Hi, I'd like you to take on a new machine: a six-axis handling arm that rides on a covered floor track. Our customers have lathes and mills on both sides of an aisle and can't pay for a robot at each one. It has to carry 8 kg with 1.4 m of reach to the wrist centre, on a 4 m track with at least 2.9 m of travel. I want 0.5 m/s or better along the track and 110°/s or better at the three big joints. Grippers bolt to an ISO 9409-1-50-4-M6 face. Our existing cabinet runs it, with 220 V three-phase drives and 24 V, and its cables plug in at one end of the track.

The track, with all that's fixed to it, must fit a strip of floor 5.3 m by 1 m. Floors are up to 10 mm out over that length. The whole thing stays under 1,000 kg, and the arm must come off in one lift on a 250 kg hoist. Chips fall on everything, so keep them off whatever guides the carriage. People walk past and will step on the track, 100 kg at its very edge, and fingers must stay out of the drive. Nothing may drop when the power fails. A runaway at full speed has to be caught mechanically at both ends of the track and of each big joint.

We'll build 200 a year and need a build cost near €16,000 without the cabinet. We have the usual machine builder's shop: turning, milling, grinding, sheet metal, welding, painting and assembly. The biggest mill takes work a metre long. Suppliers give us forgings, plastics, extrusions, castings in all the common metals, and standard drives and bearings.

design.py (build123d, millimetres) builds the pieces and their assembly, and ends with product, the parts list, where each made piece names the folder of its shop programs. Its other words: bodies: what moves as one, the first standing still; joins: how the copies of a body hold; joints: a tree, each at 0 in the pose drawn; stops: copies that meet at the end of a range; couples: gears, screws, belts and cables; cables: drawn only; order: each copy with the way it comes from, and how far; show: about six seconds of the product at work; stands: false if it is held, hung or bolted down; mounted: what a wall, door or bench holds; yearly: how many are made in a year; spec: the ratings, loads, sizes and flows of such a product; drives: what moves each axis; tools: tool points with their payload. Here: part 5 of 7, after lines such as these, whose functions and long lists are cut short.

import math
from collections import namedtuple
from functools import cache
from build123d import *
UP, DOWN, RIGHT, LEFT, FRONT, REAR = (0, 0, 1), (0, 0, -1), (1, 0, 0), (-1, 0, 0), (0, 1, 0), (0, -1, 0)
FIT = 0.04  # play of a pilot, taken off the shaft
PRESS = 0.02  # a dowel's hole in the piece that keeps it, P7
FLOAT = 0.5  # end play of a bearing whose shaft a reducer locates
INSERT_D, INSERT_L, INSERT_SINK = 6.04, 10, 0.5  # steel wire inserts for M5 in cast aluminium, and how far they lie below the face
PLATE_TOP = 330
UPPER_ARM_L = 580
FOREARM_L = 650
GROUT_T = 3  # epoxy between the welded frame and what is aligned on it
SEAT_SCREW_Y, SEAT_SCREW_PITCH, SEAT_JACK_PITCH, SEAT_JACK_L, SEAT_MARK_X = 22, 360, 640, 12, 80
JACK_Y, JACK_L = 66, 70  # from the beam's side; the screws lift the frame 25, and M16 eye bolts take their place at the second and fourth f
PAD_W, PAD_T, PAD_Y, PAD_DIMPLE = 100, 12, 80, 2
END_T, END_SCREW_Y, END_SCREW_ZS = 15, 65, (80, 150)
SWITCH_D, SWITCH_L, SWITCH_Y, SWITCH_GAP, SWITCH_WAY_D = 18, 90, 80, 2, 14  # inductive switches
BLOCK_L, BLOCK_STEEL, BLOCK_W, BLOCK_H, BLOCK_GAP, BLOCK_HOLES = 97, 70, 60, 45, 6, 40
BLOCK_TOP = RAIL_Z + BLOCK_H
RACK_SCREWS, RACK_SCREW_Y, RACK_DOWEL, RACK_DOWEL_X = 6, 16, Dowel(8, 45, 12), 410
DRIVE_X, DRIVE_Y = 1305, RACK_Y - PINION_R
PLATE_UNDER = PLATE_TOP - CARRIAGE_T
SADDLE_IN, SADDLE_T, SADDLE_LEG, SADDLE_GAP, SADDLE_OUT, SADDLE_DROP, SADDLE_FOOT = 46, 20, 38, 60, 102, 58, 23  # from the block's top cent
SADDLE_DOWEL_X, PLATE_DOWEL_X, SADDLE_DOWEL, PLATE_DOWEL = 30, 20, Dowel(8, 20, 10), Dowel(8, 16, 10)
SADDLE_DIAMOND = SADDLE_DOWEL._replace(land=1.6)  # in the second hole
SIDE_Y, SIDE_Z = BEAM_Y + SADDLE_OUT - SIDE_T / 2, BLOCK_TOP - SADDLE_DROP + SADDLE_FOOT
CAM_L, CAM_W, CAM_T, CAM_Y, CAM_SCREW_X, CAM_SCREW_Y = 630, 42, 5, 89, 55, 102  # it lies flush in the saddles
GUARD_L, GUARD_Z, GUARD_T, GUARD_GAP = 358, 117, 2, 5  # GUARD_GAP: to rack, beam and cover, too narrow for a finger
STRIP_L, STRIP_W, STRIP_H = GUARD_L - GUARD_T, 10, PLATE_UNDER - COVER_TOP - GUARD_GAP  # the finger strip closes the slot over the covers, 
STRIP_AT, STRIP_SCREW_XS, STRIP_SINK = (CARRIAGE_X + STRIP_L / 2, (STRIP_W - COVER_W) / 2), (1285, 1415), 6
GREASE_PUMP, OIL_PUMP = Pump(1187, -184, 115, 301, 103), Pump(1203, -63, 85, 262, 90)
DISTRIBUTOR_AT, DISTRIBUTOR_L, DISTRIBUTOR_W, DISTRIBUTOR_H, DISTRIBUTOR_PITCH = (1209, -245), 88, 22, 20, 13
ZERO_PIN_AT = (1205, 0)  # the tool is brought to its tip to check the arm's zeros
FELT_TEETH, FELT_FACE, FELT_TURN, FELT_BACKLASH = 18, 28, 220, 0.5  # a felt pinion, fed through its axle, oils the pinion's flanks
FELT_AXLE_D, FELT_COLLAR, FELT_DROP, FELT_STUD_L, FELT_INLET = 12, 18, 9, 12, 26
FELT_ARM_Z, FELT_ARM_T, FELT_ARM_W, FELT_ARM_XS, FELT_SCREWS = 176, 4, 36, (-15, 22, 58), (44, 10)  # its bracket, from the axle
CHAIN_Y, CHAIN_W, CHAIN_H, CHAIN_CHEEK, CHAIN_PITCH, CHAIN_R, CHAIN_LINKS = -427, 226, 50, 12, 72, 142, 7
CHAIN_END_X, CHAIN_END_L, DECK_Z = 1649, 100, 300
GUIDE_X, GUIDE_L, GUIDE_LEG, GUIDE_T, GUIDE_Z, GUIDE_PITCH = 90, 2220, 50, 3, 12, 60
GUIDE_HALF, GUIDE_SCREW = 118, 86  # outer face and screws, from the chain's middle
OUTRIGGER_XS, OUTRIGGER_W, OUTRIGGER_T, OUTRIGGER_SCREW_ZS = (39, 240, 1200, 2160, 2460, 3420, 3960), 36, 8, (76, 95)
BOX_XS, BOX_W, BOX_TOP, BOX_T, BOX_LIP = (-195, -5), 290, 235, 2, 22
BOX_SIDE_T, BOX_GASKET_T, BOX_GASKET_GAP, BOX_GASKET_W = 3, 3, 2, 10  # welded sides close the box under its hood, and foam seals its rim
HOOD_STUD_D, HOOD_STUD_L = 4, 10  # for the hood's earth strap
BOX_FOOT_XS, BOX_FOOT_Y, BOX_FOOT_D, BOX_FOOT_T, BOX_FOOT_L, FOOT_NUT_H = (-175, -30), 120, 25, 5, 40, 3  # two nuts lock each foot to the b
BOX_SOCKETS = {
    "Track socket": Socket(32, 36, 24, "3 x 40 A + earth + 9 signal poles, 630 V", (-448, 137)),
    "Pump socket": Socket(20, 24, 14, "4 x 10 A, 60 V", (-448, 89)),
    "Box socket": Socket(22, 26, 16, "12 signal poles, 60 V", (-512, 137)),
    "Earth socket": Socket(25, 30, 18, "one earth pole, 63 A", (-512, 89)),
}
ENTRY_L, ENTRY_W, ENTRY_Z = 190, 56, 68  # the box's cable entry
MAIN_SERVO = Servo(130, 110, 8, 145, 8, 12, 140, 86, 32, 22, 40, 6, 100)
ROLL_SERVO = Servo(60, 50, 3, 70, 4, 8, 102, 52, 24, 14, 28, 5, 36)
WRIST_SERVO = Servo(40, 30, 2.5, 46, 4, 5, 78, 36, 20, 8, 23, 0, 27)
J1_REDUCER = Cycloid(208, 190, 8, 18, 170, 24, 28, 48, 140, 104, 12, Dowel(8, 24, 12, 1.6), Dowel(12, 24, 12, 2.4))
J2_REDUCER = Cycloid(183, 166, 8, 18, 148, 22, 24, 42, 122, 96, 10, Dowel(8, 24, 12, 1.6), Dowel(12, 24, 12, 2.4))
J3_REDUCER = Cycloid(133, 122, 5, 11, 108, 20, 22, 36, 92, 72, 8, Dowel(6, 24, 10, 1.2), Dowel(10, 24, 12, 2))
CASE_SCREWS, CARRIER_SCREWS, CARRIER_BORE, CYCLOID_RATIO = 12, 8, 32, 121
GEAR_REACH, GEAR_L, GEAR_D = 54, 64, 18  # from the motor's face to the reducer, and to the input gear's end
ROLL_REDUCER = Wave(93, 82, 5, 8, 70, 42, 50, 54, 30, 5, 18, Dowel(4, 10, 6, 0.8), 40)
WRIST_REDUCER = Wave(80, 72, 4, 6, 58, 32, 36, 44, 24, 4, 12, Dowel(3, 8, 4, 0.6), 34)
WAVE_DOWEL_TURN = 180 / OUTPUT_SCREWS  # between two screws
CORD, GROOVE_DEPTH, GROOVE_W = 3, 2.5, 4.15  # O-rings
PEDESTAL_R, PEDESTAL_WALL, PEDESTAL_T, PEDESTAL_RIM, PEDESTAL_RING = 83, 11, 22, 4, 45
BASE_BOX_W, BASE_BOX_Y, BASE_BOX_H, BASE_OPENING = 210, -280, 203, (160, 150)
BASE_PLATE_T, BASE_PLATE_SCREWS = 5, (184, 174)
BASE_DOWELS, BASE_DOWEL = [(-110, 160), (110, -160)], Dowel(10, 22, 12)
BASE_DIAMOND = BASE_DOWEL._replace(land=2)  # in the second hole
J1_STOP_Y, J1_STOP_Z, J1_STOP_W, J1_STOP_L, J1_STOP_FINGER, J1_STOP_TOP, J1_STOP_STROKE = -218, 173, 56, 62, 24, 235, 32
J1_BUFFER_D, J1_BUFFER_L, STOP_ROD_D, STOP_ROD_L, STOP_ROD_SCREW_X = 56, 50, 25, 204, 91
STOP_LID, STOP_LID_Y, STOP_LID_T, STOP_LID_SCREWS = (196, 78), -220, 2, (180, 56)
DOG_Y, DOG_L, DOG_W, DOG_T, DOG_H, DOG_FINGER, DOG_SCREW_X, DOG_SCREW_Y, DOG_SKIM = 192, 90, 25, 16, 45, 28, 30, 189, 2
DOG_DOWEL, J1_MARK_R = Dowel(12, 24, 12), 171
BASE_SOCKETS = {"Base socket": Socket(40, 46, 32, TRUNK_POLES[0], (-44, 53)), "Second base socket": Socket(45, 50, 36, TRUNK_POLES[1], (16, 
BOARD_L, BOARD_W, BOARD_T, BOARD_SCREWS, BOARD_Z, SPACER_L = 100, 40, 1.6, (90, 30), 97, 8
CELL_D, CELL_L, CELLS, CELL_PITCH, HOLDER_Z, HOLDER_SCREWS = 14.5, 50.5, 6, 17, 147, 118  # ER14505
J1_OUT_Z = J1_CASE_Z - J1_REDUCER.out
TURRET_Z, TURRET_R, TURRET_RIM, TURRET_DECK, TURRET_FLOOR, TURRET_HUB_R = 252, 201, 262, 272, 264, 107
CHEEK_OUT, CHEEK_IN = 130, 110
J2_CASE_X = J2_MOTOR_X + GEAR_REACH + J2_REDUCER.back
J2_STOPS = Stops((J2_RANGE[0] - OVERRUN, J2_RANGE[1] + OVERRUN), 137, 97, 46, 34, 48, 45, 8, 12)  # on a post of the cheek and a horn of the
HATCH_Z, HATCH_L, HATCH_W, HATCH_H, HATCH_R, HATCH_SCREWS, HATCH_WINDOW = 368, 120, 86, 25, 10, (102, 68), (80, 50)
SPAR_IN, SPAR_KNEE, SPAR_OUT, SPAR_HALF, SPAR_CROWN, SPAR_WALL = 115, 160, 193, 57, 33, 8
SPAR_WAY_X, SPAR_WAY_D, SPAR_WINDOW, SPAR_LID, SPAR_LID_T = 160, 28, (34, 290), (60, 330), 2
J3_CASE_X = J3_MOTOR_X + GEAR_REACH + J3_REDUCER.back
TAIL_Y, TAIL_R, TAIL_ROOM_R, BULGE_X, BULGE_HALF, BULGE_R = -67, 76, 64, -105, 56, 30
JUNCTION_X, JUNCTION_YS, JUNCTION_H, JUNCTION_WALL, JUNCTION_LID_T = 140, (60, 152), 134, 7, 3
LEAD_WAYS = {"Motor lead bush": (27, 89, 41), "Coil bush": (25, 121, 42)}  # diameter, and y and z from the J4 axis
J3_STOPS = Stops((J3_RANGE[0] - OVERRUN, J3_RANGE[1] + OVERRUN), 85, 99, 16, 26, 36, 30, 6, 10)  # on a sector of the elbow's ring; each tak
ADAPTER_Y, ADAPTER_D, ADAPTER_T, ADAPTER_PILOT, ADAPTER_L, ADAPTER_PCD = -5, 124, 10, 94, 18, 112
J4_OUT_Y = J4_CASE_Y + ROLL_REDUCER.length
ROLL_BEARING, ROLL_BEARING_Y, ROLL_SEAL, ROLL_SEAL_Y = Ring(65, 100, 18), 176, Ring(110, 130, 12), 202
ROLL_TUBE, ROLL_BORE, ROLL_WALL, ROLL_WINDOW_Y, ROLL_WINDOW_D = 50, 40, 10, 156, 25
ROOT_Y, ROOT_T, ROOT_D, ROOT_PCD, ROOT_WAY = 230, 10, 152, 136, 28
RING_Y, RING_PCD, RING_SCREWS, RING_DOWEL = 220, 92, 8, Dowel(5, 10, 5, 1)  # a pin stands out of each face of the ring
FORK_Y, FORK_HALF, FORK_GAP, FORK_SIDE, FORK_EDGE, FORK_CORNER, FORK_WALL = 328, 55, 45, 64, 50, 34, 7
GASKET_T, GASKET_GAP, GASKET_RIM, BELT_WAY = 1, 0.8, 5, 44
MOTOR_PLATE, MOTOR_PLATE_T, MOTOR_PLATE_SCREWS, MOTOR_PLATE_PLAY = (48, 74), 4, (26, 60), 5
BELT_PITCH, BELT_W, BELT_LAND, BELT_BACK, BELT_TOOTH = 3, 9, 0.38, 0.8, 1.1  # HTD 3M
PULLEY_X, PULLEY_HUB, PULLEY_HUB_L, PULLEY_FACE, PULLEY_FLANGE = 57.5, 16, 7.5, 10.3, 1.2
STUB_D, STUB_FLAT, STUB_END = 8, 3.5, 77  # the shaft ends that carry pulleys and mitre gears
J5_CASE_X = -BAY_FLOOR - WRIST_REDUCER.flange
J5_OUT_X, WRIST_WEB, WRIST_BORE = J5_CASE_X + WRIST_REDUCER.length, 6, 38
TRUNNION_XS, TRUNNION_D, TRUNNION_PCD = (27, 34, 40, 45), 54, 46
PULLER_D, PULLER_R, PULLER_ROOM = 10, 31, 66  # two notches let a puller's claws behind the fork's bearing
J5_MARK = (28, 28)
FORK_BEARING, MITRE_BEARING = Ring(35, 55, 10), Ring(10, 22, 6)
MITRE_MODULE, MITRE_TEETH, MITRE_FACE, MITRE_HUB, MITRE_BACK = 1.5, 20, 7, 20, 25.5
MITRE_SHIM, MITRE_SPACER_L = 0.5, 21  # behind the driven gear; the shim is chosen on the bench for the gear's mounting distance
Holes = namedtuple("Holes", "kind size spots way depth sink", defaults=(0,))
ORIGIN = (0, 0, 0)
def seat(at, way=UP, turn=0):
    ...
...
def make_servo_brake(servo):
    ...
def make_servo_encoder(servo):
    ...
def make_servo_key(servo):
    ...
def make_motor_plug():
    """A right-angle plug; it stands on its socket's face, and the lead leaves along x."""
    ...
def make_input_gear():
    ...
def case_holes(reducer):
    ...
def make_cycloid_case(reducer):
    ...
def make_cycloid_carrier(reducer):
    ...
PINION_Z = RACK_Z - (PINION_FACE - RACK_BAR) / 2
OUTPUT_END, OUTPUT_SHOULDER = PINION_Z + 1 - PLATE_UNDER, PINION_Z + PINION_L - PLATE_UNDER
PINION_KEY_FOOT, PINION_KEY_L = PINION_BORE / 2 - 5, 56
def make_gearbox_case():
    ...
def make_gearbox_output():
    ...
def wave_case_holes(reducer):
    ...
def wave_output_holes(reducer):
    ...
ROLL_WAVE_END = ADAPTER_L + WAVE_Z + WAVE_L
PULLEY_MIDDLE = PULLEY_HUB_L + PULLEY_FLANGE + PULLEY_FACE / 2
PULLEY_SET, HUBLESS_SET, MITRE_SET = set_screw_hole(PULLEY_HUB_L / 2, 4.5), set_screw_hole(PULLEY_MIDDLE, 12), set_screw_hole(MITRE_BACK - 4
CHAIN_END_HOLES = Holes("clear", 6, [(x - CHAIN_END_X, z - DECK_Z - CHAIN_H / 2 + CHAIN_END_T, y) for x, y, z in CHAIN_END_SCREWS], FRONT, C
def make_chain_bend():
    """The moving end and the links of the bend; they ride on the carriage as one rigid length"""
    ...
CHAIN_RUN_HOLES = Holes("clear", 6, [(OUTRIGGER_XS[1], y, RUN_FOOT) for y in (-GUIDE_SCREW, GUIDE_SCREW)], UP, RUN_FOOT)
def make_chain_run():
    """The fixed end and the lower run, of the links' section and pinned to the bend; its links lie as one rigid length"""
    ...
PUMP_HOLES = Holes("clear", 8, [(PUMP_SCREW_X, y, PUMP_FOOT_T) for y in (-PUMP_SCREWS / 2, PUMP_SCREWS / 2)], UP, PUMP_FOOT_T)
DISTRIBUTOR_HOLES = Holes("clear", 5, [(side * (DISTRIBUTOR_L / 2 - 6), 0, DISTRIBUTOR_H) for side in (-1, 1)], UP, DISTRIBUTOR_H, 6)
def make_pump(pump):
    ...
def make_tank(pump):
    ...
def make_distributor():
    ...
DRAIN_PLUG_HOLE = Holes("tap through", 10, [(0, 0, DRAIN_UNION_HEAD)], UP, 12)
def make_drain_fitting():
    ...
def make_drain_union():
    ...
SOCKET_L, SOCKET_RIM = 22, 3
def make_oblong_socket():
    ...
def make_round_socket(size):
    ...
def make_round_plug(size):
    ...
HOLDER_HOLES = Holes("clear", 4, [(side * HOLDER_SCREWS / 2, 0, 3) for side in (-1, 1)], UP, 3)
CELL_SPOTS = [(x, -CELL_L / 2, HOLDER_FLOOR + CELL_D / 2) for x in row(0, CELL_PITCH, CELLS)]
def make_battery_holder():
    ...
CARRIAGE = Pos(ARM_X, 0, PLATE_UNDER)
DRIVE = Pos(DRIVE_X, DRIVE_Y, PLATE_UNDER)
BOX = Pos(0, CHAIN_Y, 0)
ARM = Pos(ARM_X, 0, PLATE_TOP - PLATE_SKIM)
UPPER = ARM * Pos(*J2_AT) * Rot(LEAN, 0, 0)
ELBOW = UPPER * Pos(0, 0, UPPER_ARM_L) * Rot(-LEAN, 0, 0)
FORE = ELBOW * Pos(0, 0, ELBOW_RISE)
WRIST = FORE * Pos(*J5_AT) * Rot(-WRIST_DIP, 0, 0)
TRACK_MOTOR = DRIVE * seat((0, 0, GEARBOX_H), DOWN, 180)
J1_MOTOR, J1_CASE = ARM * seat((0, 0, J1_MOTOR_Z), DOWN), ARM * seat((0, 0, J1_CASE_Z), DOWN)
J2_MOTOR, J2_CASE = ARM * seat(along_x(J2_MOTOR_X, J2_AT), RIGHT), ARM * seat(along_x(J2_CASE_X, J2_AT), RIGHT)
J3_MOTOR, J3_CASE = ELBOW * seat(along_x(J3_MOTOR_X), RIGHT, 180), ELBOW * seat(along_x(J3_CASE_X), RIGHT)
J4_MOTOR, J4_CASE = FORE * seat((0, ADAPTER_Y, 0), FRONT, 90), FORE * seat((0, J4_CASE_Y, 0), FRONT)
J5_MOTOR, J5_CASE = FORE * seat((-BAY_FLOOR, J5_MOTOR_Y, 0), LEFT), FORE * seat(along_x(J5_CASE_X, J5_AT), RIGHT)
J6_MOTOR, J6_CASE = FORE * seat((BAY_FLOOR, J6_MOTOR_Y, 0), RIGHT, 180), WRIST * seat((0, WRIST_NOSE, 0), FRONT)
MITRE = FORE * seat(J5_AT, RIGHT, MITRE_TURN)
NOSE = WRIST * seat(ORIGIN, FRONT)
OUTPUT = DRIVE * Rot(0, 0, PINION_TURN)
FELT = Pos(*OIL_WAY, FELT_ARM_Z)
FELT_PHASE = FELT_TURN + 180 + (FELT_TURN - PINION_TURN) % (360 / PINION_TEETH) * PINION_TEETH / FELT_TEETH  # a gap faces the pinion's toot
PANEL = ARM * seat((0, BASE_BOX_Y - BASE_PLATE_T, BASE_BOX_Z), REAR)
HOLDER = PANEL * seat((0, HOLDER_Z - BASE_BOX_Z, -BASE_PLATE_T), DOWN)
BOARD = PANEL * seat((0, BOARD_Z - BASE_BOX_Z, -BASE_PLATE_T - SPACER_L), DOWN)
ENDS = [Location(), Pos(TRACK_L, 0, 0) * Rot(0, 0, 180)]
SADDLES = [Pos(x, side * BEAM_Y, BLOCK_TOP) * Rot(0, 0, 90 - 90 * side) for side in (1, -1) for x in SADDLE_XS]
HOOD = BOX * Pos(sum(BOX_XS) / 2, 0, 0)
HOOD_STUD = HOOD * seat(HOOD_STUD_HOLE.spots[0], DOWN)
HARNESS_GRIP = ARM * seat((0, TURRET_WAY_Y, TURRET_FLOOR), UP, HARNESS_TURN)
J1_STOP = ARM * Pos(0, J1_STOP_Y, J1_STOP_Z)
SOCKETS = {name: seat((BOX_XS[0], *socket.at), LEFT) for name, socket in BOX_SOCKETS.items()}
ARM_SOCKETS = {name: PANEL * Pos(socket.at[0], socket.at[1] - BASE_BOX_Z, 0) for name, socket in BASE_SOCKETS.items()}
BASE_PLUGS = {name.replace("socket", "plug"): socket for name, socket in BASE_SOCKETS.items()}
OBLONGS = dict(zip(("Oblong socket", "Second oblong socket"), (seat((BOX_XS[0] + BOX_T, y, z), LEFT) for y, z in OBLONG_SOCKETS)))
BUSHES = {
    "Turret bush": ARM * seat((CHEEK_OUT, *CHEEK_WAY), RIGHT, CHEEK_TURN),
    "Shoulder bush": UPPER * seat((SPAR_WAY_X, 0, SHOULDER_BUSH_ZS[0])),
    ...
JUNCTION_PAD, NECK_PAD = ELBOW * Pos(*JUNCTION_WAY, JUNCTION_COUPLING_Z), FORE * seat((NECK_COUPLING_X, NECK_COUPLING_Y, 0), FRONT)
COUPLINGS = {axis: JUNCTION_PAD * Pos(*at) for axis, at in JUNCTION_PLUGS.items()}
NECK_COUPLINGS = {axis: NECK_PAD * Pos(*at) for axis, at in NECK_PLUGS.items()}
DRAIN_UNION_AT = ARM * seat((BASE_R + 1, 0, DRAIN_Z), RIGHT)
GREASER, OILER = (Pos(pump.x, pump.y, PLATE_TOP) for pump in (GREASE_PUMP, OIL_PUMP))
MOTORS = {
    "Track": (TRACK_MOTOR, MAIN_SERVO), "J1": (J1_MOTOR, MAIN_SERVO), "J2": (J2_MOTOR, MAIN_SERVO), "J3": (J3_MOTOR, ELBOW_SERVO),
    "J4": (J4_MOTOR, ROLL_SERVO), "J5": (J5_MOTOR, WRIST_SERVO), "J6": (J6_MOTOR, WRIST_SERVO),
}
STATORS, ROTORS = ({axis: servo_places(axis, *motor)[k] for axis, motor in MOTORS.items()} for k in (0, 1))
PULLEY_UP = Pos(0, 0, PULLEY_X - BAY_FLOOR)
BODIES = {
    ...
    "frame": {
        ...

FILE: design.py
        "Box side": [BOX * seat((0, y, 0), REAR) for y in (BOX_IN / 2 + BOX_SIDE_T, -BOX_IN / 2)],
        "Cable entry": [BOX * seat((BOX_XS[1] - BOX_T, 0, ENTRY_Z), LEFT)],
        "Box hood": [HOOD],
        "Box gasket": [HOOD * Pos(0, 0, BOX_TOP - BOX_T - BOX_GASKET_T)],
        "Hood stud": [HOOD_STUD],
        "Hood earth nut": [HOOD_STUD * Pos(0, 0, BOX_T)],
        "Cable duct": [BOX * Pos(OUTRIGGER_XS[0], 0, GUIDE_Z + BOX_T)],
        **{name: [place] for name, place in (OBLONGS | SOCKETS).items()},
        **{f"{name} nut": [place * seat((0, 0, -BOX_T), DOWN)] for name, place in SOCKETS.items()},
    },
    "carriage": {
        "Rail block": [saddle * Pos(0, 0, -BLOCK_H) for saddle in SADDLES],
        "Saddle": SADDLES,
        "Side plate": [saddle * Pos(0, SADDLE_SIDE, SIDE_Z - BLOCK_TOP) for saddle in SADDLES],
        "Cam strip": [Pos(CAM_X, CAM_Y, BLOCK_TOP + SADDLE_T - CAM_T)],
        "Carriage plate": [CARRIAGE],
        "Drive plate": [DRIVE],
        "Felt bracket": [FELT],
        "Felt axle": [FELT],
        "Felt axle nut": [FELT * Pos(0, 0, FELT_ARM_T)],
        "Drive washer": [Pos(x, y, PLATE_TOP) for x, y in DRIVE_SCREW_SPOTS],
        "Gearbox case": [DRIVE],
        **STATORS["Track"],
        "Pinion guard": [DRIVE],
        "Guard floor": [Pos(DRIVE_X, DRIVE_Y, GUARD_Z - GUARD_T)],
        "Guard lid": [Pos(DRIVE_X, DRIVE_Y, GUARD_Z + GUARD_H - GUARD_T)],
        "Finger strip": [Pos(*STRIP_AT, PLATE_UNDER - STRIP_H)],
        "Grease pump": [GREASER],
        "Grease tank": [GREASER],
        "Oil pump": [OILER],
        "Oil tank": [OILER],
        "Distributor": [Pos(*DISTRIBUTOR_AT, PLATE_TOP)],
        "Zero pin": [Pos(*ZERO_PIN_AT, PLATE_TOP)],
        "Chain bracket": [BOX],
        "Chain bend": [seat((CHAIN_END_X, CHAIN_Y, DECK_Z + CHAIN_H / 2), REAR)],
        "Base": [ARM],
        "Pedestal ring": [ARM * Pos(0, 0, J1_OUT_Z - GROOVE_DEPTH / 2)],
        "Harness clamp": [ARM * CLAMP],
        "Clamp insert": [BUSHES["Clamp insert"]],
        "Stop block": [J1_STOP],
        "J1 buffer": [J1_STOP * seat(along_x(way[0] * J1_STOP_W / 2), way) for way in (LEFT, RIGHT)],
        "Stop rod": [J1_STOP * seat(along_x(-STOP_ROD_L / 2), RIGHT)],
        "Stop lid": [ARM * Pos(0, STOP_LID_Y, BASE_BOX_H + STOP_LID_T)],
        "Drain fitting": [ARM * seat((0, 0, PEDESTAL_UNDER - 2), DOWN)],
        "Drain union": [DRAIN_UNION_AT],
        "Connector plate": [PANEL],
        **{name: [place] for name, place in ARM_SOCKETS.items()},
        **{f"{name} nut": [place * seat((0, 0, -BASE_PLATE_T), DOWN)] for name, place in ARM_SOCKETS.items()},
        **{plug: [place * Pos(0, 0, SOCKET_RIM)] for plug, place in zip(BASE_PLUGS, ARM_SOCKETS.values())},
        "Battery holder": [HOLDER],
        "Cell": [HOLDER * seat(spot, FRONT) for spot in CELL_SPOTS],
        "Board spacer": [PANEL * seat((x, y, -BASE_PLATE_T), DOWN) for x, y, _ in BOARD_SPOTS],
        "Battery board": [BOARD],
        "J1 carrier": [J1_CASE],
    },
    "pinion": {
        "Gearbox output": [OUTPUT],
        "Pinion key": [OUTPUT * Pos(PINION_KEY_FOOT, 0, (OUTPUT_END + OUTPUT_SHOULDER) / 2)],
        "Pinion": [OUTPUT * Pos(0, 0, PINION_Z - PLATE_UNDER)],
        "Pinion washer": [OUTPUT * seat((0, 0, PINION_Z - PLATE_UNDER), DOWN)],
    },
    "track rotor": {**ROTORS["Track"], "Gearbox sun": [TRACK_MOTOR]},
    "felt pinion": {"Felt pinion": [FELT * seat((0, 0, -FELT_DROP - FELT_FACE - 0.5), UP, FELT_PHASE)]},
    "turret": {
        "Turret": [ARM],
        "J1 case": [J1_CASE],
        "J1 case ring": [J1_CASE * Pos(0, 0, -J1_REDUCER.back / 2)],
        **STATORS["J1"],
        "Stop dog": [ARM * seat((0, DOG_Y, TURRET_Z + DOG_SKIM), DOWN)],
        "Harness grip": [HARNESS_GRIP],
        "Turret bush": [BUSHES["Turret bush"]],
        "J2 buffer": [ARM * seat(hole.spots[0], hole.way) for hole in J2_BUFFER_HOLES],
        "Turret hatch": [ARM * seat((-CHEEK_OUT, 0, HATCH_Z), LEFT)],
        "J2 case": [J2_CASE],
        "J2 case ring": [J2_CASE * Pos(0, 0, -J2_REDUCER.back / 2)],
        **STATORS["J2"],
    },
    "J1 rotor": {**ROTORS["J1"], "J1 input gear": [J1_MOTOR]},
    "J2 rotor": {**ROTORS["J2"], "J2 input gear": [J2_MOTOR]},
    "upper arm": {
        "Upper arm": [UPPER],
        "J2 carrier": [UPPER * seat(along_x(J2_CASE_X), RIGHT)],
        "J3 carrier": [UPPER * seat((J3_CASE_X, 0, UPPER_ARM_L), RIGHT)],
        "Locating plug": [UPPER * seat((HUB_FLOOR, 0, z), RIGHT) for z in (0, UPPER_ARM_L)],
        "Plug ring": [UPPER * seat((HUB_FLOOR + PLUG_GROOVE[0] + GROOVE_W / 2, 0, z), RIGHT) for z in (0, UPPER_ARM_L)],
        "Arm lid": [UPPER * seat((SPAR_OUT + SPAR_LID_T, 0, SPAR_MIDDLE), RIGHT)],
        **{name: [BUSHES[name]] for name in ("Shoulder bush", "Elbow bush")},
    },
    "elbow": {
        "Elbow housing": [ELBOW],
        "J3 case": [J3_CASE],
        "Thread insert": [J3_CASE * Pos(x, y, -INSERT_SINK - INSERT_L) for x, y, _ in bolt_circle(ORIGIN, UP, J3_REDUCER.pcd, CASE_SCREWS)],
        "J3 case ring": [J3_CASE * Pos(0, 0, -J3_REDUCER.back / 2)],
        **STATORS["J3"],
        "Junction lid": [ELBOW * seat(along_x(JUNCTION_X + JUNCTION_LID_T, JUNCTION_AT), RIGHT)],
        **{name: [BUSHES[name]] for name in ("Junction bush", "J3 bush", *LEAD_WAYS)},
        **{f"{axis} coupling": [place] for axis, place in COUPLINGS.items()},
        "Junction pad": [JUNCTION_PAD],
        "J3 buffer": [ELBOW * seat(hole.spots[0], hole.way) for hole in J3_BUFFER_HOLES],
        "Rear cover": [FORE * seat((0, TAIL_Y, 0), REAR)],
        "Motor adapter": [FORE * seat((0, ADAPTER_Y, 0), FRONT)],
        "J4 case": [J4_CASE],
        **STATORS["J4"],
        "Roll bearing outer": [FORE * seat((0, ROLL_BEARING_Y, 0), FRONT)],
        "Roll seal": [FORE * seat((0, ROLL_SEAL_Y, 0), FRONT)],
    },
    "J3 rotor": {**ROTORS["J3"], "J3 input gear": [J3_MOTOR]},
    "J4 rotor": {**ROTORS["J4"], "J4 wave generator": [J4_MOTOR]},
    "forearm": {
        "Forearm": [FORE],
        "J4 output": [J4_CASE],
        "Roll shaft": [FORE * seat(ORIGIN, FRONT)],
        "Roll bush": [BUSHES["Roll bush"]],
        **{f"{axis} neck coupling": [place] for axis, place in NECK_COUPLINGS.items()},
        "Neck pad": [NECK_PAD],
        "Root ring": [FORE * seat(ORIGIN, FRONT)],
        "Roll bearing inner": [FORE * seat((0, ROLL_BEARING_Y, 0), FRONT)],
        "Cover gasket": [FORE * seat(along_x(way[0] * FORK_SIDE), way) for way in (LEFT, RIGHT)],
        "Side cover": [FORE * seat(along_x(way[0] * (FORK_SIDE + GASKET_GAP)), way) for way in (LEFT, RIGHT)],
        "Puller plug": [FORE * seat((FORK_GAP + 1, FOREARM_L, z), RIGHT) for z in (-PULLER_R, PULLER_R)],
        "Zero plug": [FORE * seat((FORK_SIDE, FOREARM_L + J5_MARK[0], J5_MARK[1]), RIGHT)],
        "Motor plate": [motor * Pos(0, 0, MOTOR_PLATE_T) for motor in (J5_MOTOR, J6_MOTOR)],
        **STATORS["J5"],
        **STATORS["J6"],
        "J5 belt": [J5_MOTOR * PULLEY_UP * Pos(0, 0, PULLEY_MIDDLE - BELT_W / 2)],
        "J6 belt": [J6_MOTOR * Rot(0, 0, 180) * PULLEY_UP * Pos(0, 0, PULLEY_MIDDLE - BELT_W / 2)],
        "J5 case": [J5_CASE],
        "Fork circlip": [FORE * seat(along_x(TRUNNION_END + FLOAT + 0.05, J5_AT), RIGHT)],
        "Fork bearing outer": [FORE * seat(along_x(TRUNNION_XS[3], J5_AT), RIGHT)],
    },
    "J5 rotor": {**ROTORS["J5"], "J5 motor pulley": [J5_MOTOR * PULLEY_UP]},
    "J5 input": {"J5 wave generator": [J5_CASE], "J5 pulley": [FORE * seat(along_x(-PULLEY_X, J5_AT), LEFT)]},
    "J6 rotor": {**ROTORS["J6"], "J6 motor pulley": [J6_MOTOR * PULLEY_UP]},
    "wrist": {
        "Wrist body": [WRIST],
        "J5 output": [WRIST * seat(along_x(J5_CASE_X), RIGHT)],
        "Trunnion": [WRIST * seat(ORIGIN, RIGHT)],
        "Fork bearing inner": [FORE * seat(along_x(TRUNNION_XS[3], J5_AT), RIGHT)],
        "Mitre bearing outer": [MITRE * Pos(0, 0, z) for z in (TRUNNION_XS[0], TRUNNION_END - MITRE_BEARING.width)],
        "J6 case": [J6_CASE],
        "Nose ring": [NOSE],
    },

    "mitre shaft": {
        "Mitre shaft": [MITRE],
        "Mitre bearing inner": [MITRE * Pos(0, 0, z) for z in (TRUNNION_XS[0], TRUNNION_END - MITRE_BEARING.width)],
        "Circlip": [MITRE * Pos(0, 0, TRUNNION_END + 0.05)],
        "Driving mitre gear": [MITRE],
        "J6 pulley": [MITRE * Pos(0, 0, PULLEY_X + 0.4)],
    },
    "J6 input": {"J6 wave generator": [J6_CASE], "Driven mitre gear": [NOSE], "Mitre shim": [NOSE * Pos(0, 0, MITRE_BACK)], "Mitre spacer": [NOSE * Pos(0, 0, MITRE_BACK + MITRE_SHIM)]},
    "flange": {"J6 output": [J6_CASE], "Tool flange": [NOSE]},
}
PLACES = {name: places for pieces in BODIES.values() for name, places in pieces.items()}

# Socket screws are of class 12.9. They go in with threadlocker, grease plugs and fittings with thread sealant;
# the ring lugs and toothed washers of the earth screws are left out
# Elbow housing and forearm are A356 as cast: screws in their threads are tightened to 3 N m (M4), 6 (M5), 7.5 (M6) and 20 (M8), not to their class's torque; J3's case screws, in steel inserts, to 10
SCREWS, DOWELS = {}, {}
CAP, BUTTON, SUNK, GRUB, BOLT = "ISO4762", "ISO7380", "ISO10642", "ISO4026", "ISO4017"


def screws(name, body, standard, size, length, places):
    SCREWS[name] = (standard, size, length)
    PLACES[name] = BODIES[body][name] = places


def through(piece, holes, lift=0):
    """Places for screws in these holes of each copy of a piece; lift is what lies under their heads."""
    return [place * seat(spot, holes.way) * Pos(0, 0, lift - holes.sink) for place in PLACES[piece] for spot in holes.spots]


def holes_in(cuts, size, kind="clear"):
    return next(cut for cut in cuts if isinstance(cut, Holes) and (cut.kind, cut.size) == (kind, size))


def dowels(name, body, keeper, dowel, cuts, way=None, only=None, turn=0):
    """Dowels in the tight holes of the piece that keeps them, or in only one of these."""
    holes = holes_in([cut for cut in cuts if way in (None, cut.way)], round(dowel.d - PRESS, 2), "ream")
    DOWELS[name] = (keeper, dowel)
    PLACES[name] = BODIES[body][name] = [place * Rot(0, 0, turn) for k, place in enumerate(through(keeper, holes, -dowel.depth)) if only in (None, k % len(holes.spots))]


dowels("Rack dowel", "frame", "Rack ledge", RACK_DOWEL, RACK_LEDGE_CUTS)
dowels("Saddle dowel", "carriage", "Side plate", SADDLE_DOWEL, SIDE_PLATE_CUTS, only=0)
dowels("Saddle diamond pin", "carriage", "Side plate", SADDLE_DIAMOND, SIDE_PLATE_CUTS, only=1)
dowels("Plate dowel", "carriage", "Carriage plate", PLATE_DOWEL, CARRIAGE_PLATE_CUTS)
dowels("Base dowel", "carriage", "Carriage plate", BASE_DOWEL, CARRIAGE_PLATE_CUTS, only=0)
dowels("Base diamond pin", "carriage", "Carriage plate", BASE_DIAMOND, CARRIAGE_PLATE_CUTS, only=1, turn=math.degrees(math.atan2(*BASE_DOWELS[0][::-1])))
dowels("J1 carrier dowel", "carriage", "Base", J1_REDUCER.out_dowel, BASE_CUTS)
dowels("J1 case dowel", "turret", "Turret", J1_REDUCER.dowel, TURRET_CUTS, DOWN)
dowels("J2 case dowel", "turret", "Turret", J2_REDUCER.dowel, TURRET_CUTS, RIGHT)
dowels("Dog dowel", "turret", "Stop dog", DOG_DOWEL, STOP_DOG_CUTS)
dowels("J2 carrier dowel", "upper arm", "Upper arm", J2_REDUCER.out_dowel, UPPER_ARM_CUTS)
dowels("J3 carrier dowel", "upper arm", "Upper arm", J3_REDUCER.out_dowel, UPPER_ARM_CUTS)
dowels("J3 case dowel", "elbow", "Elbow housing", J3_REDUCER.dowel, ELBOW_CUTS)
dowels("J4 dowel", "forearm", "Roll shaft", ROLL_REDUCER.dowel, ROLL_SHAFT_CUTS, turn=-WAVE_DOWEL_TURN)
dowels("Ring dowel", "forearm", "Root ring", RING_DOWEL, ROOT_RING_CUTS)
dowels("Shaft dowel", "forearm", "Root ring", RING_DOWEL, [dowel_hole(RING_DOWEL.d, (0, 0, RING_Y), DOWN, RING_DOWEL.depth, RING_PCD)])
dowels("J5 dowel", "wrist", "Wrist body", WRIST_REDUCER.dowel, WRIST_BODY_CUTS, turn=-WAVE_DOWEL_TURN)
dowels("J6 dowel", "flange", "Tool flange", WRIST_REDUCER.dowel, TOOL_FLANGE_CUTS, turn=-WAVE_DOWEL_TURN)
screws("Jack screw", "frame", BOLT, 16, JACK_L, [pad * Pos(0, JACK_Y - PAD_Y, PAD_T - PAD_DIMPLE + JACK_L) for pad in PLACES["Levelling pad"]])
screws("Seat jack screw", "frame", GRUB, 6, SEAT_JACK_L, [place for holes in SEAT_JACK_HOLES for place in through("Rail seat", holes, SEAT_JACK_L - GROUT_T - holes.depth)])
screws("Seat screw", "frame", CAP, 6, 16, [place for holes in SEAT_SCREW_HOLES for place in through("Rail seat", holes)])
screws("Rail screw", "frame", CAP, 8, 25, through("Rail", RAIL_HOLES))
screws("Rack screw", "frame", CAP, 8, 35, through("Rack", RACK_CUTS[0]))
screws("Support screw", "frame", CAP, 8, 16, through("Cover support", SUPPORT_CUTS[0]))
screws("Switch screw", "frame", CAP, 6, 12, through("Switch plate", SWITCH_PLATE_CUTS[0]))
screws("Cover screw", "frame", BUTTON, 5, 8, through("Track cover", COVER_CUTS[0]))
screws("End plate screw", "frame", CAP, 10, 25, [end * seat((-END_T, y, z), LEFT) for end in ENDS for y, z in END_SCREW_SPOTS])
screws("Stop screw", "frame", CAP, 10, 45, through("Stop bracket", STOP_BRACKET_CUTS[0]))
screws("Outrigger screw", "frame", CAP, 6, 16, through("Outrigger", OUTRIGGER_CUTS[0]))
screws("Guide screw", "frame", BUTTON, 6, 10, [Pos(x, CHAIN_Y + y, GUIDE_Z + GUIDE_T) for x in OUTRIGGER_XS[2:] for y in (-GUIDE_SCREW, GUIDE_SCREW)])
screws("Clip screw", "frame", BUTTON, 6, 10, through("Guide clip", CLIP_CUTS[0]))
screws("Run screw", "frame", BUTTON, 6, 14, through("Chain run", CHAIN_RUN_HOLES))
screws("Duct screw", "frame", CAP, 6, 12, through("Cable duct", HAT_CUTS[0]))
screws("Box seam screw", "frame", BUTTON, 4, 8, through("Box back", BOX_BACK_CUTS[0]))
screws("Hood screw", "frame", BUTTON, 4, 10, [place for holes in HOOD_SCREW_HOLES for place in through("Box hood", holes)])
screws("Socket screw", "frame", BUTTON, 4, 8, through("Box panel", holes_in(BOX_PANEL_CUTS, 4)))
screws("Box earth screw", "frame", BUTTON, 4, 6, through("Box panel", BOX_EARTH))
screws("Frame earth screw", "frame", BUTTON, 6, 8, through("Front beam", FRAME_EARTH))
screws("Block screw", "carriage", CAP, 8, 20, through("Saddle", SADDLE_BLOCK_HOLES))
screws("Saddle screw", "carriage", CAP, 8, 30, through("Saddle", SADDLE_SIDE_HOLES))
screws("Cam screw", "carriage", SUNK, 5, 12, through("Cam strip", CAM_STRIP_CUTS[0]))
screws("Plate screw", "carriage", CAP, 8, 30, through("Carriage plate", PLATE_SCREW_HOLES))
screws("Strip screw", "carriage", CAP, 5, 30, through("Carriage plate", STRIP_SCREW_HOLES))
screws("Drive screw", "carriage", CAP, 10, 45, [washer * Pos(0, 0, 2) for washer in PLACES["Drive washer"]])
screws("Gearbox screw", "carriage", CAP, 8, 35, through("Drive plate", holes_in(DRIVE_PLATE_CUTS, 8)))
screws("Felt bracket screw", "carriage", CAP, 6, 12, through("Felt bracket", FELT_BRACKET_CUTS[0]))
screws("Guard screw", "carriage", BUTTON, 5, 10, [place for holes in GUARD_CUTS[:2] for place in through("Pinion guard", holes)])
screws("Pump screw", "carriage", CAP, 8, 20, through("Grease pump", PUMP_HOLES) + through("Oil pump", PUMP_HOLES))
screws("Distributor screw", "carriage", CAP, 5, 25, through("Distributor", DISTRIBUTOR_HOLES))
screws("Bracket screw", "carriage", CAP, 8, 16, through("Chain bracket", BRACKET_CUTS[0]))
screws("Chain screw", "carriage", BUTTON, 6, 12, through("Chain bend", CHAIN_END_HOLES))
screws("Base bolt", "carriage", CAP, 16, 45, through("Base", holes_in(BASE_CUTS, 16)))
screws("J1 carrier screw", "carriage", CAP, 12, 40, through("Base", holes_in(BASE_CUTS, 12)))
screws("Drain plug", "carriage", GRUB, 10, 10, through("Drain union", DRAIN_PLUG_HOLE))
screws("Stop rod screw", "carriage", GRUB, 8, 16, [J1_STOP * Pos(STOP_ROD_SCREW_X, 0, (STOP_ROD_D - FIT) / 2 + 16)])
screws("Stop lid screw", "carriage", BUTTON, 4, 8, through("Stop lid", STOP_LID_CUTS[0]))
screws("Base earth screw", "carriage", BUTTON, 6, 10, through("Base", BASE_EARTH_HOLE))
screws("Clamp screw", "carriage", CAP, 6, 12, through("Harness clamp", CLAMP_HOLE))
screws("Panel screw", "carriage", BUTTON, 5, 12, through("Connector plate", CONNECTOR_PLATE_CUTS[0]))
screws("Earth screw", "carriage", BUTTON, 5, 6, through("Connector plate", CONNECTOR_PLATE_CUTS[-1]))
screws("Holder screw", "carriage", BUTTON, 4, 8, through("Battery holder", HOLDER_HOLES))
screws("Board screw", "carriage", CAP, 3, 14, [spacer * Pos(0, 0, SPACER_L + BOARD_T) for spacer in PLACES["Board spacer"]])
screws("Pinion screw", "pinion", CAP, 12, 30, [PLACES["Pinion washer"][0] * Pos(0, 0, 4)])
for axis, body, rotor in (("Track", "carriage", "track rotor"), ("J1", "turret", "J1 rotor"), ("J2", "turret", "J2 rotor"), ("J3", "elbow", "J3 rotor")):
    screws(f"{axis} motor screw", body, CAP, 8, 25, through(f"{axis} motor case", servo_holes(MAIN_SERVO)))
    screws(f"{axis} gear screw", rotor, CAP, 6, 35, [MOTORS[axis][0] * Pos(0, 0, GEAR_L)])
screws("J1 case screw", "turret", CAP, 8, 40, through("J1 case", case_holes(J1_REDUCER)))
screws("J2 case screw", "turret", CAP, 8, 35, through("J2 case", case_holes(J2_REDUCER)))
screws("Dog screw", "turret", CAP, 8, 20, through("Stop dog", STOP_DOG_CUTS[-1]))
screws("J2 buffer screw", "turret", CAP, J2_STOPS.stud, 16, through("J2 buffer", buffer_screw_hole(J2_STOPS)))
screws("Turret grease plug", "turret", GRUB, 10, 10, through("Turret", TURRET_PORTS, -0.5))
screws("Hatch screw", "turret", CAP, 5, 25, through("Turret hatch", HATCH_CUTS[1]))
screws("J2 carrier screw", "upper arm", CAP, 10, 35, through("Upper arm", holes_in(UPPER_ARM_CUTS, 10)))
screws("J3 carrier screw", "upper arm", CAP, 8, 35, through("Upper arm", holes_in(UPPER_ARM_CUTS, 8)))
screws("Plug screw", "upper arm", CAP, 5, 16, through("Locating plug", PLUG_CUTS[0]))
screws("Grease plug", "upper arm", GRUB, 10, 10, through("Locating plug", PLUG_CUTS[1]))
screws("Arm lid screw", "upper arm", BUTTON, 4, 8, through("Arm lid", ARM_LID_CUTS[0]))
screws("Arm earth screw", "upper arm", BUTTON, 5, 8, through("Upper arm", UPPER_ARM_CUTS[-1]))
screws("Elbow grease plug", "elbow", GRUB, 10, 10, through("Elbow housing", ELBOW_CUTS[-1]))
screws("J3 buffer screw", "elbow", CAP, J3_STOPS.stud, 14, through("J3 buffer", buffer_screw_hole(J3_STOPS)))
screws("J3 case screw", "elbow", CAP, 5, 30, through("J3 case", case_holes(J3_REDUCER)))
screws("Junction screw", "elbow", BUTTON, 4, 12, through("Junction lid", JUNCTION_LID_CUTS[0]))
screws("Rear cover screw", "elbow", CAP, 4, 16, through("Rear cover", REAR_COVER_CUTS[1]))
screws("Adapter screw", "elbow", CAP, 5, 20, through("Motor adapter", holes_in(ADAPTER_CUTS, 5)))
screws("J4 case screw", "elbow", CAP, 5, 20, through("J4 case", wave_case_holes(ROLL_REDUCER)))
screws("J4 motor screw", "elbow", CAP, 4, 16, through("J4 motor case", servo_holes(ROLL_SERVO)))
screws("J4 gear screw", "J4 rotor", CAP, 4, 12, [J4_MOTOR * Pos(0, 0, ROLL_WAVE_END)])
screws("J4 output screw", "forearm", CAP, 5, 16, [FORE * seat((x, J4_OUT_Y + ROLL_WALL, y), FRONT) for x, y, _ in ROLL_SHAFT_CUTS[0].spots])
screws("Ring screw", "forearm", CAP, 5, 14, through("Root ring", ROOT_RING_CUTS[0]))
screws("Root screw", "forearm", CAP, 5, 20, [FORE * seat((x, ROOT_Y + ROOT_T, z), FRONT) for x, _, z in holes_in(FOREARM_CUTS, 5).spots])
screws("Side cover screw", "forearm", CAP, 4, 25, through("Side cover", SIDE_COVER_CUTS[1]))
screws("Motor plate screw", "forearm", CAP, 4, 12, [plate * Pos(*spot) for plate in PLACES["Motor plate"] for spot in corners(ORIGIN, UP, *MOTOR_PLATE_SCREWS)])
screws("J5 motor screw", "forearm", CAP, 4, 10, through("J5 motor case", servo_holes(WRIST_SERVO)))
screws("J6 motor screw", "forearm", CAP, 4, 10, through("J6 motor case", servo_holes(WRIST_SERVO)))
screws("J5 case screw", "forearm", CAP, 4, 14, [J5_CASE * seat((x, y, 0), DOWN) for x, y, _ in wave_case_holes(WRIST_REDUCER).spots])
screws("J5 output screw", "wrist", CAP, 4, 14, through("J5 output", wave_output_holes(WRIST_REDUCER), WRIST_WEB))
screws("Trunnion screw", "wrist", CAP, 4, 14, through("Trunnion", TRUNNION_CUTS[0]))
screws("Nose screw", "wrist", CAP, 4, 35, through("Nose ring", NOSE_RING_CUTS[0]))
screws("Flange screw", "flange", CAP, 4, 14, through("Tool flange", TOOL_FLANGE_CUTS[0]))
for piece, body, hole, length in (
    ("J5 motor pulley", "J5 rotor", PULLEY_SET, 4), ("J5 pulley", "J5 input", HUBLESS_SET, 8), ("J6 motor pulley", "J6 rotor", PULLEY_SET, 4),
    ("J6 pulley", "mitre shaft", PULLEY_SET, 4), ("Driving mitre gear", "mitre shaft", MITRE_SET, 6), ("Driven mitre gear", "J6 input", MITRE_SET, 6),
):
    screws(f"{piece} screw", body, GRUB, 4, length, through(piece, hole, STUB_FLAT + length - hole.depth))


if __name__ == "__main__":
    assembly = Compound(children=[
        PLACES["Rear beam"][0] * make_rear_beam(),  # Rear beam-1
        PLACES["Front beam"][0] * make_front_beam(),  # Front beam-1
        *[place * make_cross_member() for place in PLACES["Cross member"]],  # Cross member
        *[place * make_end_member() for place in PLACES["End member"]],  # End member
        *[place * make_rail_seat() for place in PLACES["Rail seat"]],  # Rail seat
        *[place * make_seat_grout() for place in PLACES["Seat grout"]],  # Seat grout
        PLACES["Rack ledge"][0] * make_rack_ledge(),  # Rack ledge-1
        *[place * make_rack_grout() for place in PLACES["Rack grout"]],  # Rack grout
        *[place * make_foot() for place in PLACES["Foot"]],  # Foot
        *[place * make_gusset() for place in PLACES["Gusset"]],  # Gusset
        *[place * make_nut(16, 24, 14.8) for place in PLACES["Jack nut"]],  # Jack nut
        *[place * make_levelling_pad() for place in PLACES["Levelling pad"]],  # Levelling pad
        *[place * make_floor_anchor() for place in PLACES["Floor anchor"]],  # Floor anchor
        *[place * make_ring(30, 17, 3) for place in PLACES["Anchor washer"]],  # Anchor washer
        *[place * make_nut(16, 24, 14.8) for place in PLACES["Anchor nut"]],  # Anchor nut
        *[place * make_rail() for place in PLACES["Rail"]],  # Rail
        *[place * make_rack() for place in PLACES["Rack"]],  # Rack
        *[place * make_dowel(*DOWELS["Rack dowel"][1][:2]) for place in PLACES["Rack dowel"]],  # Rack dowel
        *[place * make_cover_support() for place in PLACES["Cover support"]],  # Cover support
        *[place * make_cover_arm() for place in PLACES["Cover arm"]],  # Cover arm
        *[place * make_track_cover() for place in PLACES["Track cover"]],  # Track cover
        *[place * make_switch_plate() for place in PLACES["Switch plate"]],  # Switch plate
        *[place * make_proximity_switch() for place in PLACES["Limit switch"]],  # Limit switch
        *[place * make_nut(SWITCH_D, 24, 4) for place in PLACES["Switch nut"]],  # Switch nut
        PLACES["Lead bush"][0] * make_cable_bush(SWITCH_WAY_D),  # Lead bush-1
        *[place * make_end_plate() for place in PLACES["End plate"]],  # End plate
        *[place * make_stop_bracket() for place in PLACES["Stop bracket"]],  # Stop bracket
        *[place * make_buffer() for place in PLACES["Buffer"]],  # Buffer
        *[place * make_outrigger() for place in PLACES["Outrigger"]],  # Outrigger
        *[place * make_chain_guide() for place in PLACES["Chain guide"]],  # Chain guide
        PLACES["Guide clip"][0] * make_guide_clip(),  # Guide clip-1
        PLACES["Chain run"][0] * make_chain_run(),  # Chain run-1
        PLACES["Box panel"][0] * make_box_panel(),  # Box panel-1
        PLACES["Box back"][0] * make_box_back(),  # Box back-1
        *[place * make_clinch_nut() for place in PLACES["Clinch nut"]],  # Clinch nut
        *[place * make_nut(6, 10, FOOT_NUT_H) for place in PLACES["Foot nut"]],  # Foot nut
        *[place * make_box_foot() for place in PLACES["Box foot"]],  # Box foot
        *[place * make_box_side() for place in PLACES["Box side"]],  # Box side
        PLACES["Cable entry"][0] * make_cable_entry(),  # Cable entry-1
        PLACES["Box hood"][0] * make_box_hood(),  # Box hood-1
        PLACES["Box gasket"][0] * make_box_gasket(),  # Box gasket-1
        PLACES["Hood stud"][0] * make_stud(HOOD_STUD_D, HOOD_STUD_L),  # Hood stud-1
        PLACES["Hood earth nut"][0] * make_nut(4, 7, 3.2),  # Hood earth nut-1
        PLACES["Cable duct"][0] * make_cable_duct(),  # Cable duct-1
        PLACES["Oblong socket"][0] * make_oblong_socket(),  # Oblong socket-1
        PLACES["Second oblong socket"][0] * make_oblong_socket(),  # Second oblong socket-1
        PLACES["Track socket"][0] * make_round_socket(BOX_SOCKETS["Track socket"]),  # Track socket-1
        PLACES["Track socket nut"][0] * make_nut(*BOX_SOCKETS["Track socket"][:2], 4),  # Track socket nut-1
        PLACES["Pump socket"][0] * make_round_socket(BOX_SOCKETS["Pump socket"]),  # Pump socket-1
        PLACES["Pump socket nut"][0] * make_nut(*BOX_SOCKETS["Pump socket"][:2], 4),  # Pump socket nut-1

        PLACES["Box socket"][0] * make_round_socket(BOX_SOCKETS["Box socket"]),  # Box socket-1
        PLACES["Box socket nut"][0] * make_nut(*BOX_SOCKETS["Box socket"][:2], 4),  # Box socket nut-1
        PLACES["Earth socket"][0] * make_round_socket(BOX_SOCKETS["Earth socket"]),  # Earth socket-1
        PLACES["Earth socket nut"][0] * make_nut(*BOX_SOCKETS["Earth socket"][:2], 4),  # Earth socket nut-1
        *[place * make_screw(*SCREWS["Jack screw"]) for place in PLACES["Jack screw"]],  # Jack screw
        *[place * make_screw(*SCREWS["Seat jack screw"]) for place in PLACES["Seat jack screw"]],  # Seat jack screw
        *[place * make_screw(*SCREWS["Seat screw"]) for place in PLACES["Seat screw"]],  # Seat screw
        *[place * make_screw(*SCREWS["Rail screw"]) for place in PLACES["Rail screw"]],  # Rail screw
        *[place * make_screw(*SCREWS["Rack screw"]) for place in PLACES["Rack screw"]],  # Rack screw
        *[place * make_screw(*SCREWS["Support screw"]) for place in PLACES["Support screw"]],  # Support screw
        *[place * make_screw(*SCREWS["Switch screw"]) for place in PLACES["Switch screw"]],  # Switch screw
        *[place * make_screw(*SCREWS["Cover screw"]) for place in PLACES["Cover screw"]],  # Cover screw
        *[place * make_screw(*SCREWS["End plate screw"]) for place in PLACES["End plate screw"]],  # End plate screw
        *[place * make_screw(*SCREWS["Stop screw"]) for place in PLACES["Stop screw"]],  # Stop screw
        *[place * make_screw(*SCREWS["Outrigger screw"]) for place in PLACES["Outrigger screw"]],  # Outrigger screw
        *[place * make_screw(*SCREWS["Guide screw"]) for place in PLACES["Guide screw"]],  # Guide screw
        PLACES["Clip screw"][0] * make_screw(*SCREWS["Clip screw"]),  # Clip screw-1
        *[place * make_screw(*SCREWS["Run screw"]) for place in PLACES["Run screw"]],  # Run screw
        *[place * make_screw(*SCREWS["Duct screw"]) for place in PLACES["Duct screw"]],  # Duct screw
        *[place * make_screw(*SCREWS["Box seam screw"]) for place in PLACES["Box seam screw"]],  # Box seam screw
        *[place * make_screw(*SCREWS["Hood screw"]) for place in PLACES["Hood screw"]],  # Hood screw
        *[place * make_screw(*SCREWS["Socket screw"]) for place in PLACES["Socket screw"]],  # Socket screw
        PLACES["Box earth screw"][0] * make_screw(*SCREWS["Box earth screw"]),  # Box earth screw-1
        PLACES["Frame earth screw"][0] * make_screw(*SCREWS["Frame earth screw"]),  # Frame earth screw-1
        *[place * make_rail_block() for place in PLACES["Rail block"]],  # Rail block
        *[place * make_saddle() for place in PLACES["Saddle"]],  # Saddle
        *[place * make_side_plate() for place in PLACES["Side plate"]],  # Side plate
        PLACES["Cam strip"][0] * make_cam_strip(),  # Cam strip-1
        PLACES["Carriage plate"][0] * make_carriage_plate(),  # Carriage plate-1
        PLACES["Drive plate"][0] * make_drive_plate(),  # Drive plate-1
        PLACES["Felt bracket"][0] * make_felt_bracket(),  # Felt bracket-1
        PLACES["Felt axle"][0] * make_felt_axle(),  # Felt axle-1
        PLACES["Felt axle nut"][0] * make_nut(10, 16, 5),  # Felt axle nut-1
        PLACES["Felt pinion"][0] * make_felt_pinion(),  # Felt pinion-1
        *[place * make_screw(*SCREWS["Felt bracket screw"]) for place in PLACES["Felt bracket screw"]],  # Felt bracket screw
        *[place * make_ring(20, 10.5, 2) for place in PLACES["Drive washer"]],  # Drive washer
        PLACES["Gearbox case"][0] * make_gearbox_case(),  # Gearbox case-1
        PLACES["Track motor case"][0] * make_servo_case(MAIN_SERVO),  # Track motor case-1
        PLACES["Track motor stator"][0] * make_servo_stator(MAIN_SERVO),  # Track motor stator-1
        PLACES["Track motor brake"][0] * make_servo_brake(MAIN_SERVO),  # Track motor brake-1
        PLACES["Track motor encoder"][0] * make_servo_encoder(MAIN_SERVO),  # Track motor encoder-1
        PLACES["Track motor ring"][0] * make_o_ring(MAIN_SERVO.pilot),  # Track motor ring-1
        PLACES["Track motor plug"][0] * make_motor_plug(),  # Track motor plug-1
        PLACES["Pinion guard"][0] * make_pinion_guard(),  # Pinion guard-1
        PLACES["Guard floor"][0] * make_guard_floor(),  # Guard floor-1
        PLACES["Guard lid"][0] * make_guard_lid(),  # Guard lid-1
        PLACES["Finger strip"][0] * make_finger_strip(),  # Finger strip-1
        PLACES["Grease pump"][0] * make_pump(GREASE_PUMP),  # Grease pump-1
        PLACES["Grease tank"][0] * make_tank(GREASE_PUMP),  # Grease tank-1
        PLACES["Oil pump"][0] * make_pump(OIL_PUMP),  # Oil pump-1
        PLACES["Oil tank"][0] * make_tank(OIL_PUMP),  # Oil tank-1
        PLACES["Distributor"][0] * make_distributor(),  # Distributor-1
        PLACES["Zero pin"][0] * make_zero_pin(),  # Zero pin-1
        PLACES["Chain bracket"][0] * make_chain_bracket(),  # Chain bracket-1
        PLACES["Chain bend"][0] * make_chain_bend(),  # Chain bend-1
        PLACES["Base dowel"][0] * make_dowel(*DOWELS["Base dowel"][1][:2]),  # Base dowel-1
        PLACES["Base diamond pin"][0] * make_diamond_pin(BASE_DIAMOND),  # Base diamond pin-1
        *[place * make_dowel(*DOWELS["Saddle dowel"][1][:2]) for place in PLACES["Saddle dowel"]],  # Saddle dowel
        *[place * make_diamond_pin(SADDLE_DIAMOND) for place in PLACES["Saddle diamond pin"]],  # Saddle diamond pin
        *[place * make_dowel(*DOWELS["Plate dowel"][1][:2]) for place in PLACES["Plate dowel"]],  # Plate dowel
        PLACES["J1 carrier dowel"][0] * make_diamond_pin(J1_REDUCER.out_dowel),  # J1 carrier dowel-1
        PLACES["Base"][0] * make_base(),  # Base-1
        PLACES["Pedestal ring"][0] * make_o_ring(PEDESTAL_RING),  # Pedestal ring-1
        PLACES["Harness clamp"][0] * make_harness_clamp(),  # Harness clamp-1
        PLACES["Clamp insert"][0] * make_cable_grip(*GRIPS["Clamp insert"]),  # Clamp insert-1
        PLACES["Stop block"][0] * make_stop_block(),  # Stop block-1
        *[place * make_ring(J1_BUFFER_D, STOP_ROD_D + 0.5, J1_BUFFER_L) for place in PLACES["J1 buffer"]],  # J1 buffer
        PLACES["Stop rod"][0] * make_dowel(STOP_ROD_D - FIT, STOP_ROD_L),  # Stop rod-1
        PLACES["Stop lid"][0] * make_stop_lid(),  # Stop lid-1
        PLACES["Drain fitting"][0] * make_drain_fitting(),  # Drain fitting-1
        PLACES["Drain union"][0] * make_drain_union(),  # Drain union-1
        PLACES["Connector plate"][0] * make_connector_plate(),  # Connector plate-1
        PLACES["Base socket"][0] * make_round_socket(BASE_SOCKETS["Base socket"]),  # Base socket-1
        PLACES["Base socket nut"][0] * make_nut(*BASE_SOCKETS["Base socket"][:2], 4),  # Base socket nut-1
        PLACES["Base plug"][0] * make_round_plug(BASE_PLUGS["Base plug"]),  # Base plug-1
        PLACES["Second base socket"][0] * make_round_socket(BASE_SOCKETS["Second base socket"]),  # Second base socket-1
        PLACES["Second base socket nut"][0] * make_nut(*BASE_SOCKETS["Second base socket"][:2], 4),  # Second base socket nut-1
        PLACES["Second base plug"][0] * make_round_plug(BASE_PLUGS["Second base plug"]),  # Second base plug-1
        PLACES["Battery holder"][0] * make_battery_holder(),  # Battery holder-1
        *[place * make_dowel(CELL_D, CELL_L) for place in PLACES["Cell"]],  # Cell
        *[place * make_ring(6, 3.2, SPACER_L) for place in PLACES["Board spacer"]],  # Board spacer
        PLACES["Battery board"][0] * make_battery_board(),  # Battery board-1
        PLACES["J1 carrier"][0] * make_cycloid_carrier(J1_REDUCER),  # J1 carrier-1
        *[place * make_screw(*SCREWS["Block screw"]) for place in PLACES["Block screw"]],  # Block screw
        *[place * make_screw(*SCREWS["Saddle screw"]) for place in PLACES["Saddle screw"]],  # Saddle screw
        *[place * make_screw(*SCREWS["Cam screw"]) for place in PLACES["Cam screw"]],  # Cam screw
        *[place * make_screw(*SCREWS["Plate screw"]) for place in PLACES["Plate screw"]],  # Plate screw
        *[place * make_screw(*SCREWS["Strip screw"]) for place in PLACES["Strip screw"]],  # Strip screw
        *[place * make_screw(*SCREWS["Drive screw"]) for place in PLACES["Drive screw"]],  # Drive screw
        *[place * make_screw(*SCREWS["Gearbox screw"]) for place in PLACES["Gearbox screw"]],  # Gearbox screw
        *[place * make_screw(*SCREWS["Guard screw"]) for place in PLACES["Guard screw"]],  # Guard screw
        *[place * make_screw(*SCREWS["Pump screw"]) for place in PLACES["Pump screw"]],  # Pump screw
        *[place * make_screw(*SCREWS["Distributor screw"]) for place in PLACES["Distributor screw"]],  # Distributor screw
        *[place * make_screw(*SCREWS["Bracket screw"]) for place in PLACES["Bracket screw"]],  # Bracket screw
        *[place * make_screw(*SCREWS["Chain screw"]) for place in PLACES["Chain screw"]],  # Chain screw
        *[place * make_screw(*SCREWS["Base bolt"]) for place in PLACES["Base bolt"]],  # Base bolt
        *[place * make_screw(*SCREWS["J1 carrier screw"]) for place in PLACES["J1 carrier screw"]],  # J1 carrier screw
        PLACES["Drain plug"][0] * make_screw(*SCREWS["Drain plug"]),  # Drain plug-1
        PLACES["Stop rod screw"][0] * make_screw(*SCREWS["Stop rod screw"]),  # Stop rod screw-1
        *[place * make_screw(*SCREWS["Stop lid screw"]) for place in PLACES["Stop lid screw"]],  # Stop lid screw
        PLACES["Base earth screw"][0] * make_screw(*SCREWS["Base earth screw"]),  # Base earth screw-1
        PLACES["Clamp screw"][0] * make_screw(*SCREWS["Clamp screw"]),  # Clamp screw-1
        *[place * make_screw(*SCREWS["Panel screw"]) for place in PLACES["Panel screw"]],  # Panel screw
        PLACES["Earth screw"][0] * make_screw(*SCREWS["Earth screw"]),  # Earth screw-1
        *[place * make_screw(*SCREWS["Holder screw"]) for place in PLACES["Holder screw"]],  # Holder screw
        *[place * make_screw(*SCREWS["Board screw"]) for place in PLACES["Board screw"]],  # Board screw
        *[place * make_screw(*SCREWS["Track motor screw"]) for place in PLACES["Track motor screw"]],  # Track motor screw
        PLACES["Gearbox output"][0] * make_gearbox_output(),  # Gearbox output-1
        PLACES["Pinion key"][0] * make_key(PINION_KEY, 8, PINION_KEY_L),  # Pinion key-1
        PLACES["Pinion"][0] * make_pinion(),  # Pinion-1
        PLACES["Pinion washer"][0] * make_ring(52, 13, 4),  # Pinion washer-1
        PLACES["Pinion screw"][0] * make_screw(*SCREWS["Pinion screw"]),  # Pinion screw-1
        PLACES["Track motor rotor"][0] * make_servo_rotor(MAIN_SERVO),  # Track motor rotor-1
        PLACES["Track motor key"][0] * make_servo_key(MAIN_SERVO),  # Track motor key-1
        PLACES["Gearbox sun"][0] * make_input_gear(),  # Gearbox sun-1
        PLACES["Track gear screw"][0] * make_screw(*SCREWS["Track gear screw"]),  # Track gear screw-1
        PLACES["Turret"][0] * make_turret(),  # Turret-1
        PLACES["J1 case"][0] * make_cycloid_case(J1_REDUCER),  # J1 case-1
        PLACES["J1 case ring"][0] * make_o_ring(J1_REDUCER.spigot),  # J1 case ring-1
        PLACES["J1 case dowel"][0] * make_diamond_pin(J1_REDUCER.dowel),  # J1 case dowel-1
        PLACES["J1 motor case"][0] * make_servo_case(MAIN_SERVO),  # J1 motor case-1
        PLACES["J1 motor stator"][0] * make_servo_stator(MAIN_SERVO),  # J1 motor stator-1
        PLACES["J1 motor brake"][0] * make_servo_brake(MAIN_SERVO),  # J1 motor brake-1
        PLACES["J1 motor encoder"][0] * make_servo_encoder(MAIN_SERVO),  # J1 motor encoder-1
        PLACES["J1 motor ring"][0] * make_o_ring(MAIN_SERVO.pilot),  # J1 motor ring-1
        PLACES["J1 motor plug"][0] * make_motor_plug(),  # J1 motor plug-1
        PLACES["Stop dog"][0] * make_stop_dog(),  # Stop dog-1
        PLACES["Dog dowel"][0] * make_dowel(*DOWELS["Dog dowel"][1][:2]),  # Dog dowel-1
        PLACES["Harness grip"][0] * make_harness_grip(),  # Harness grip-1
        PLACES["Turret bush"][0] * make_cable_grip(*GRIPS["Turret bush"]),  # Turret bush-1
        *[place * make_block_buffer(J2_STOPS) for place in PLACES["J2 buffer"]],  # J2 buffer
        PLACES["Turret hatch"][0] * make_turret_hatch(),  # Turret hatch-1
        PLACES["J2 case"][0] * make_cycloid_case(J2_REDUCER),  # J2 case-1
        PLACES["J2 case ring"][0] * make_o_ring(J2_REDUCER.spigot),  # J2 case ring-1
        PLACES["J2 case dowel"][0] * make_diamond_pin(J2_REDUCER.dowel),  # J2 case dowel-1
        PLACES["J2 motor case"][0] * make_servo_case(MAIN_SERVO),  # J2 motor case-1
        PLACES["J2 motor stator"][0] * make_servo_stator(MAIN_SERVO),  # J2 motor stator-1
        PLACES["J2 motor brake"][0] * make_servo_brake(MAIN_SERVO),  # J2 motor brake-1
        PLACES["J2 motor encoder"][0] * make_servo_encoder(MAIN_SERVO),  # J2 motor encoder-1
        PLACES["J2 motor ring"][0] * make_o_ring(MAIN_SERVO.pilot),  # J2 motor ring-1
        PLACES["J2 motor plug"][0] * make_motor_plug(),  # J2 motor plug-1
        *[place * make_screw(*SCREWS["J1 motor screw"]) for place in PLACES["J1 motor screw"]],  # J1 motor screw
        *[place * make_screw(*SCREWS["J2 motor screw"]) for place in PLACES["J2 motor screw"]],  # J2 motor screw
        *[place * make_screw(*SCREWS["J1 case screw"]) for place in PLACES["J1 case screw"]],  # J1 case screw
        *[place * make_screw(*SCREWS["J2 case screw"]) for place in PLACES["J2 case screw"]],  # J2 case screw
        *[place * make_screw(*SCREWS["Dog screw"]) for place in PLACES["Dog screw"]],  # Dog screw
        *[place * make_screw(*SCREWS["J2 buffer screw"]) for place in PLACES["J2 buffer screw"]],  # J2 buffer screw
        *[place * make_screw(*SCREWS["Turret grease plug"]) for place in PLACES["Turret grease plug"]],  # Turret grease plug
        *[place * make_screw(*SCREWS["Hatch screw"]) for place in PLACES["Hatch screw"]],  # Hatch screw
        PLACES["J1 motor rotor"][0] * make_servo_rotor(MAIN_SERVO),  # J1 motor rotor-1
        PLACES["J1 motor key"][0] * make_servo_key(MAIN_SERVO),  # J1 motor key-1
        PLACES["J1 input gear"][0] * make_input_gear(),  # J1 input gear-1
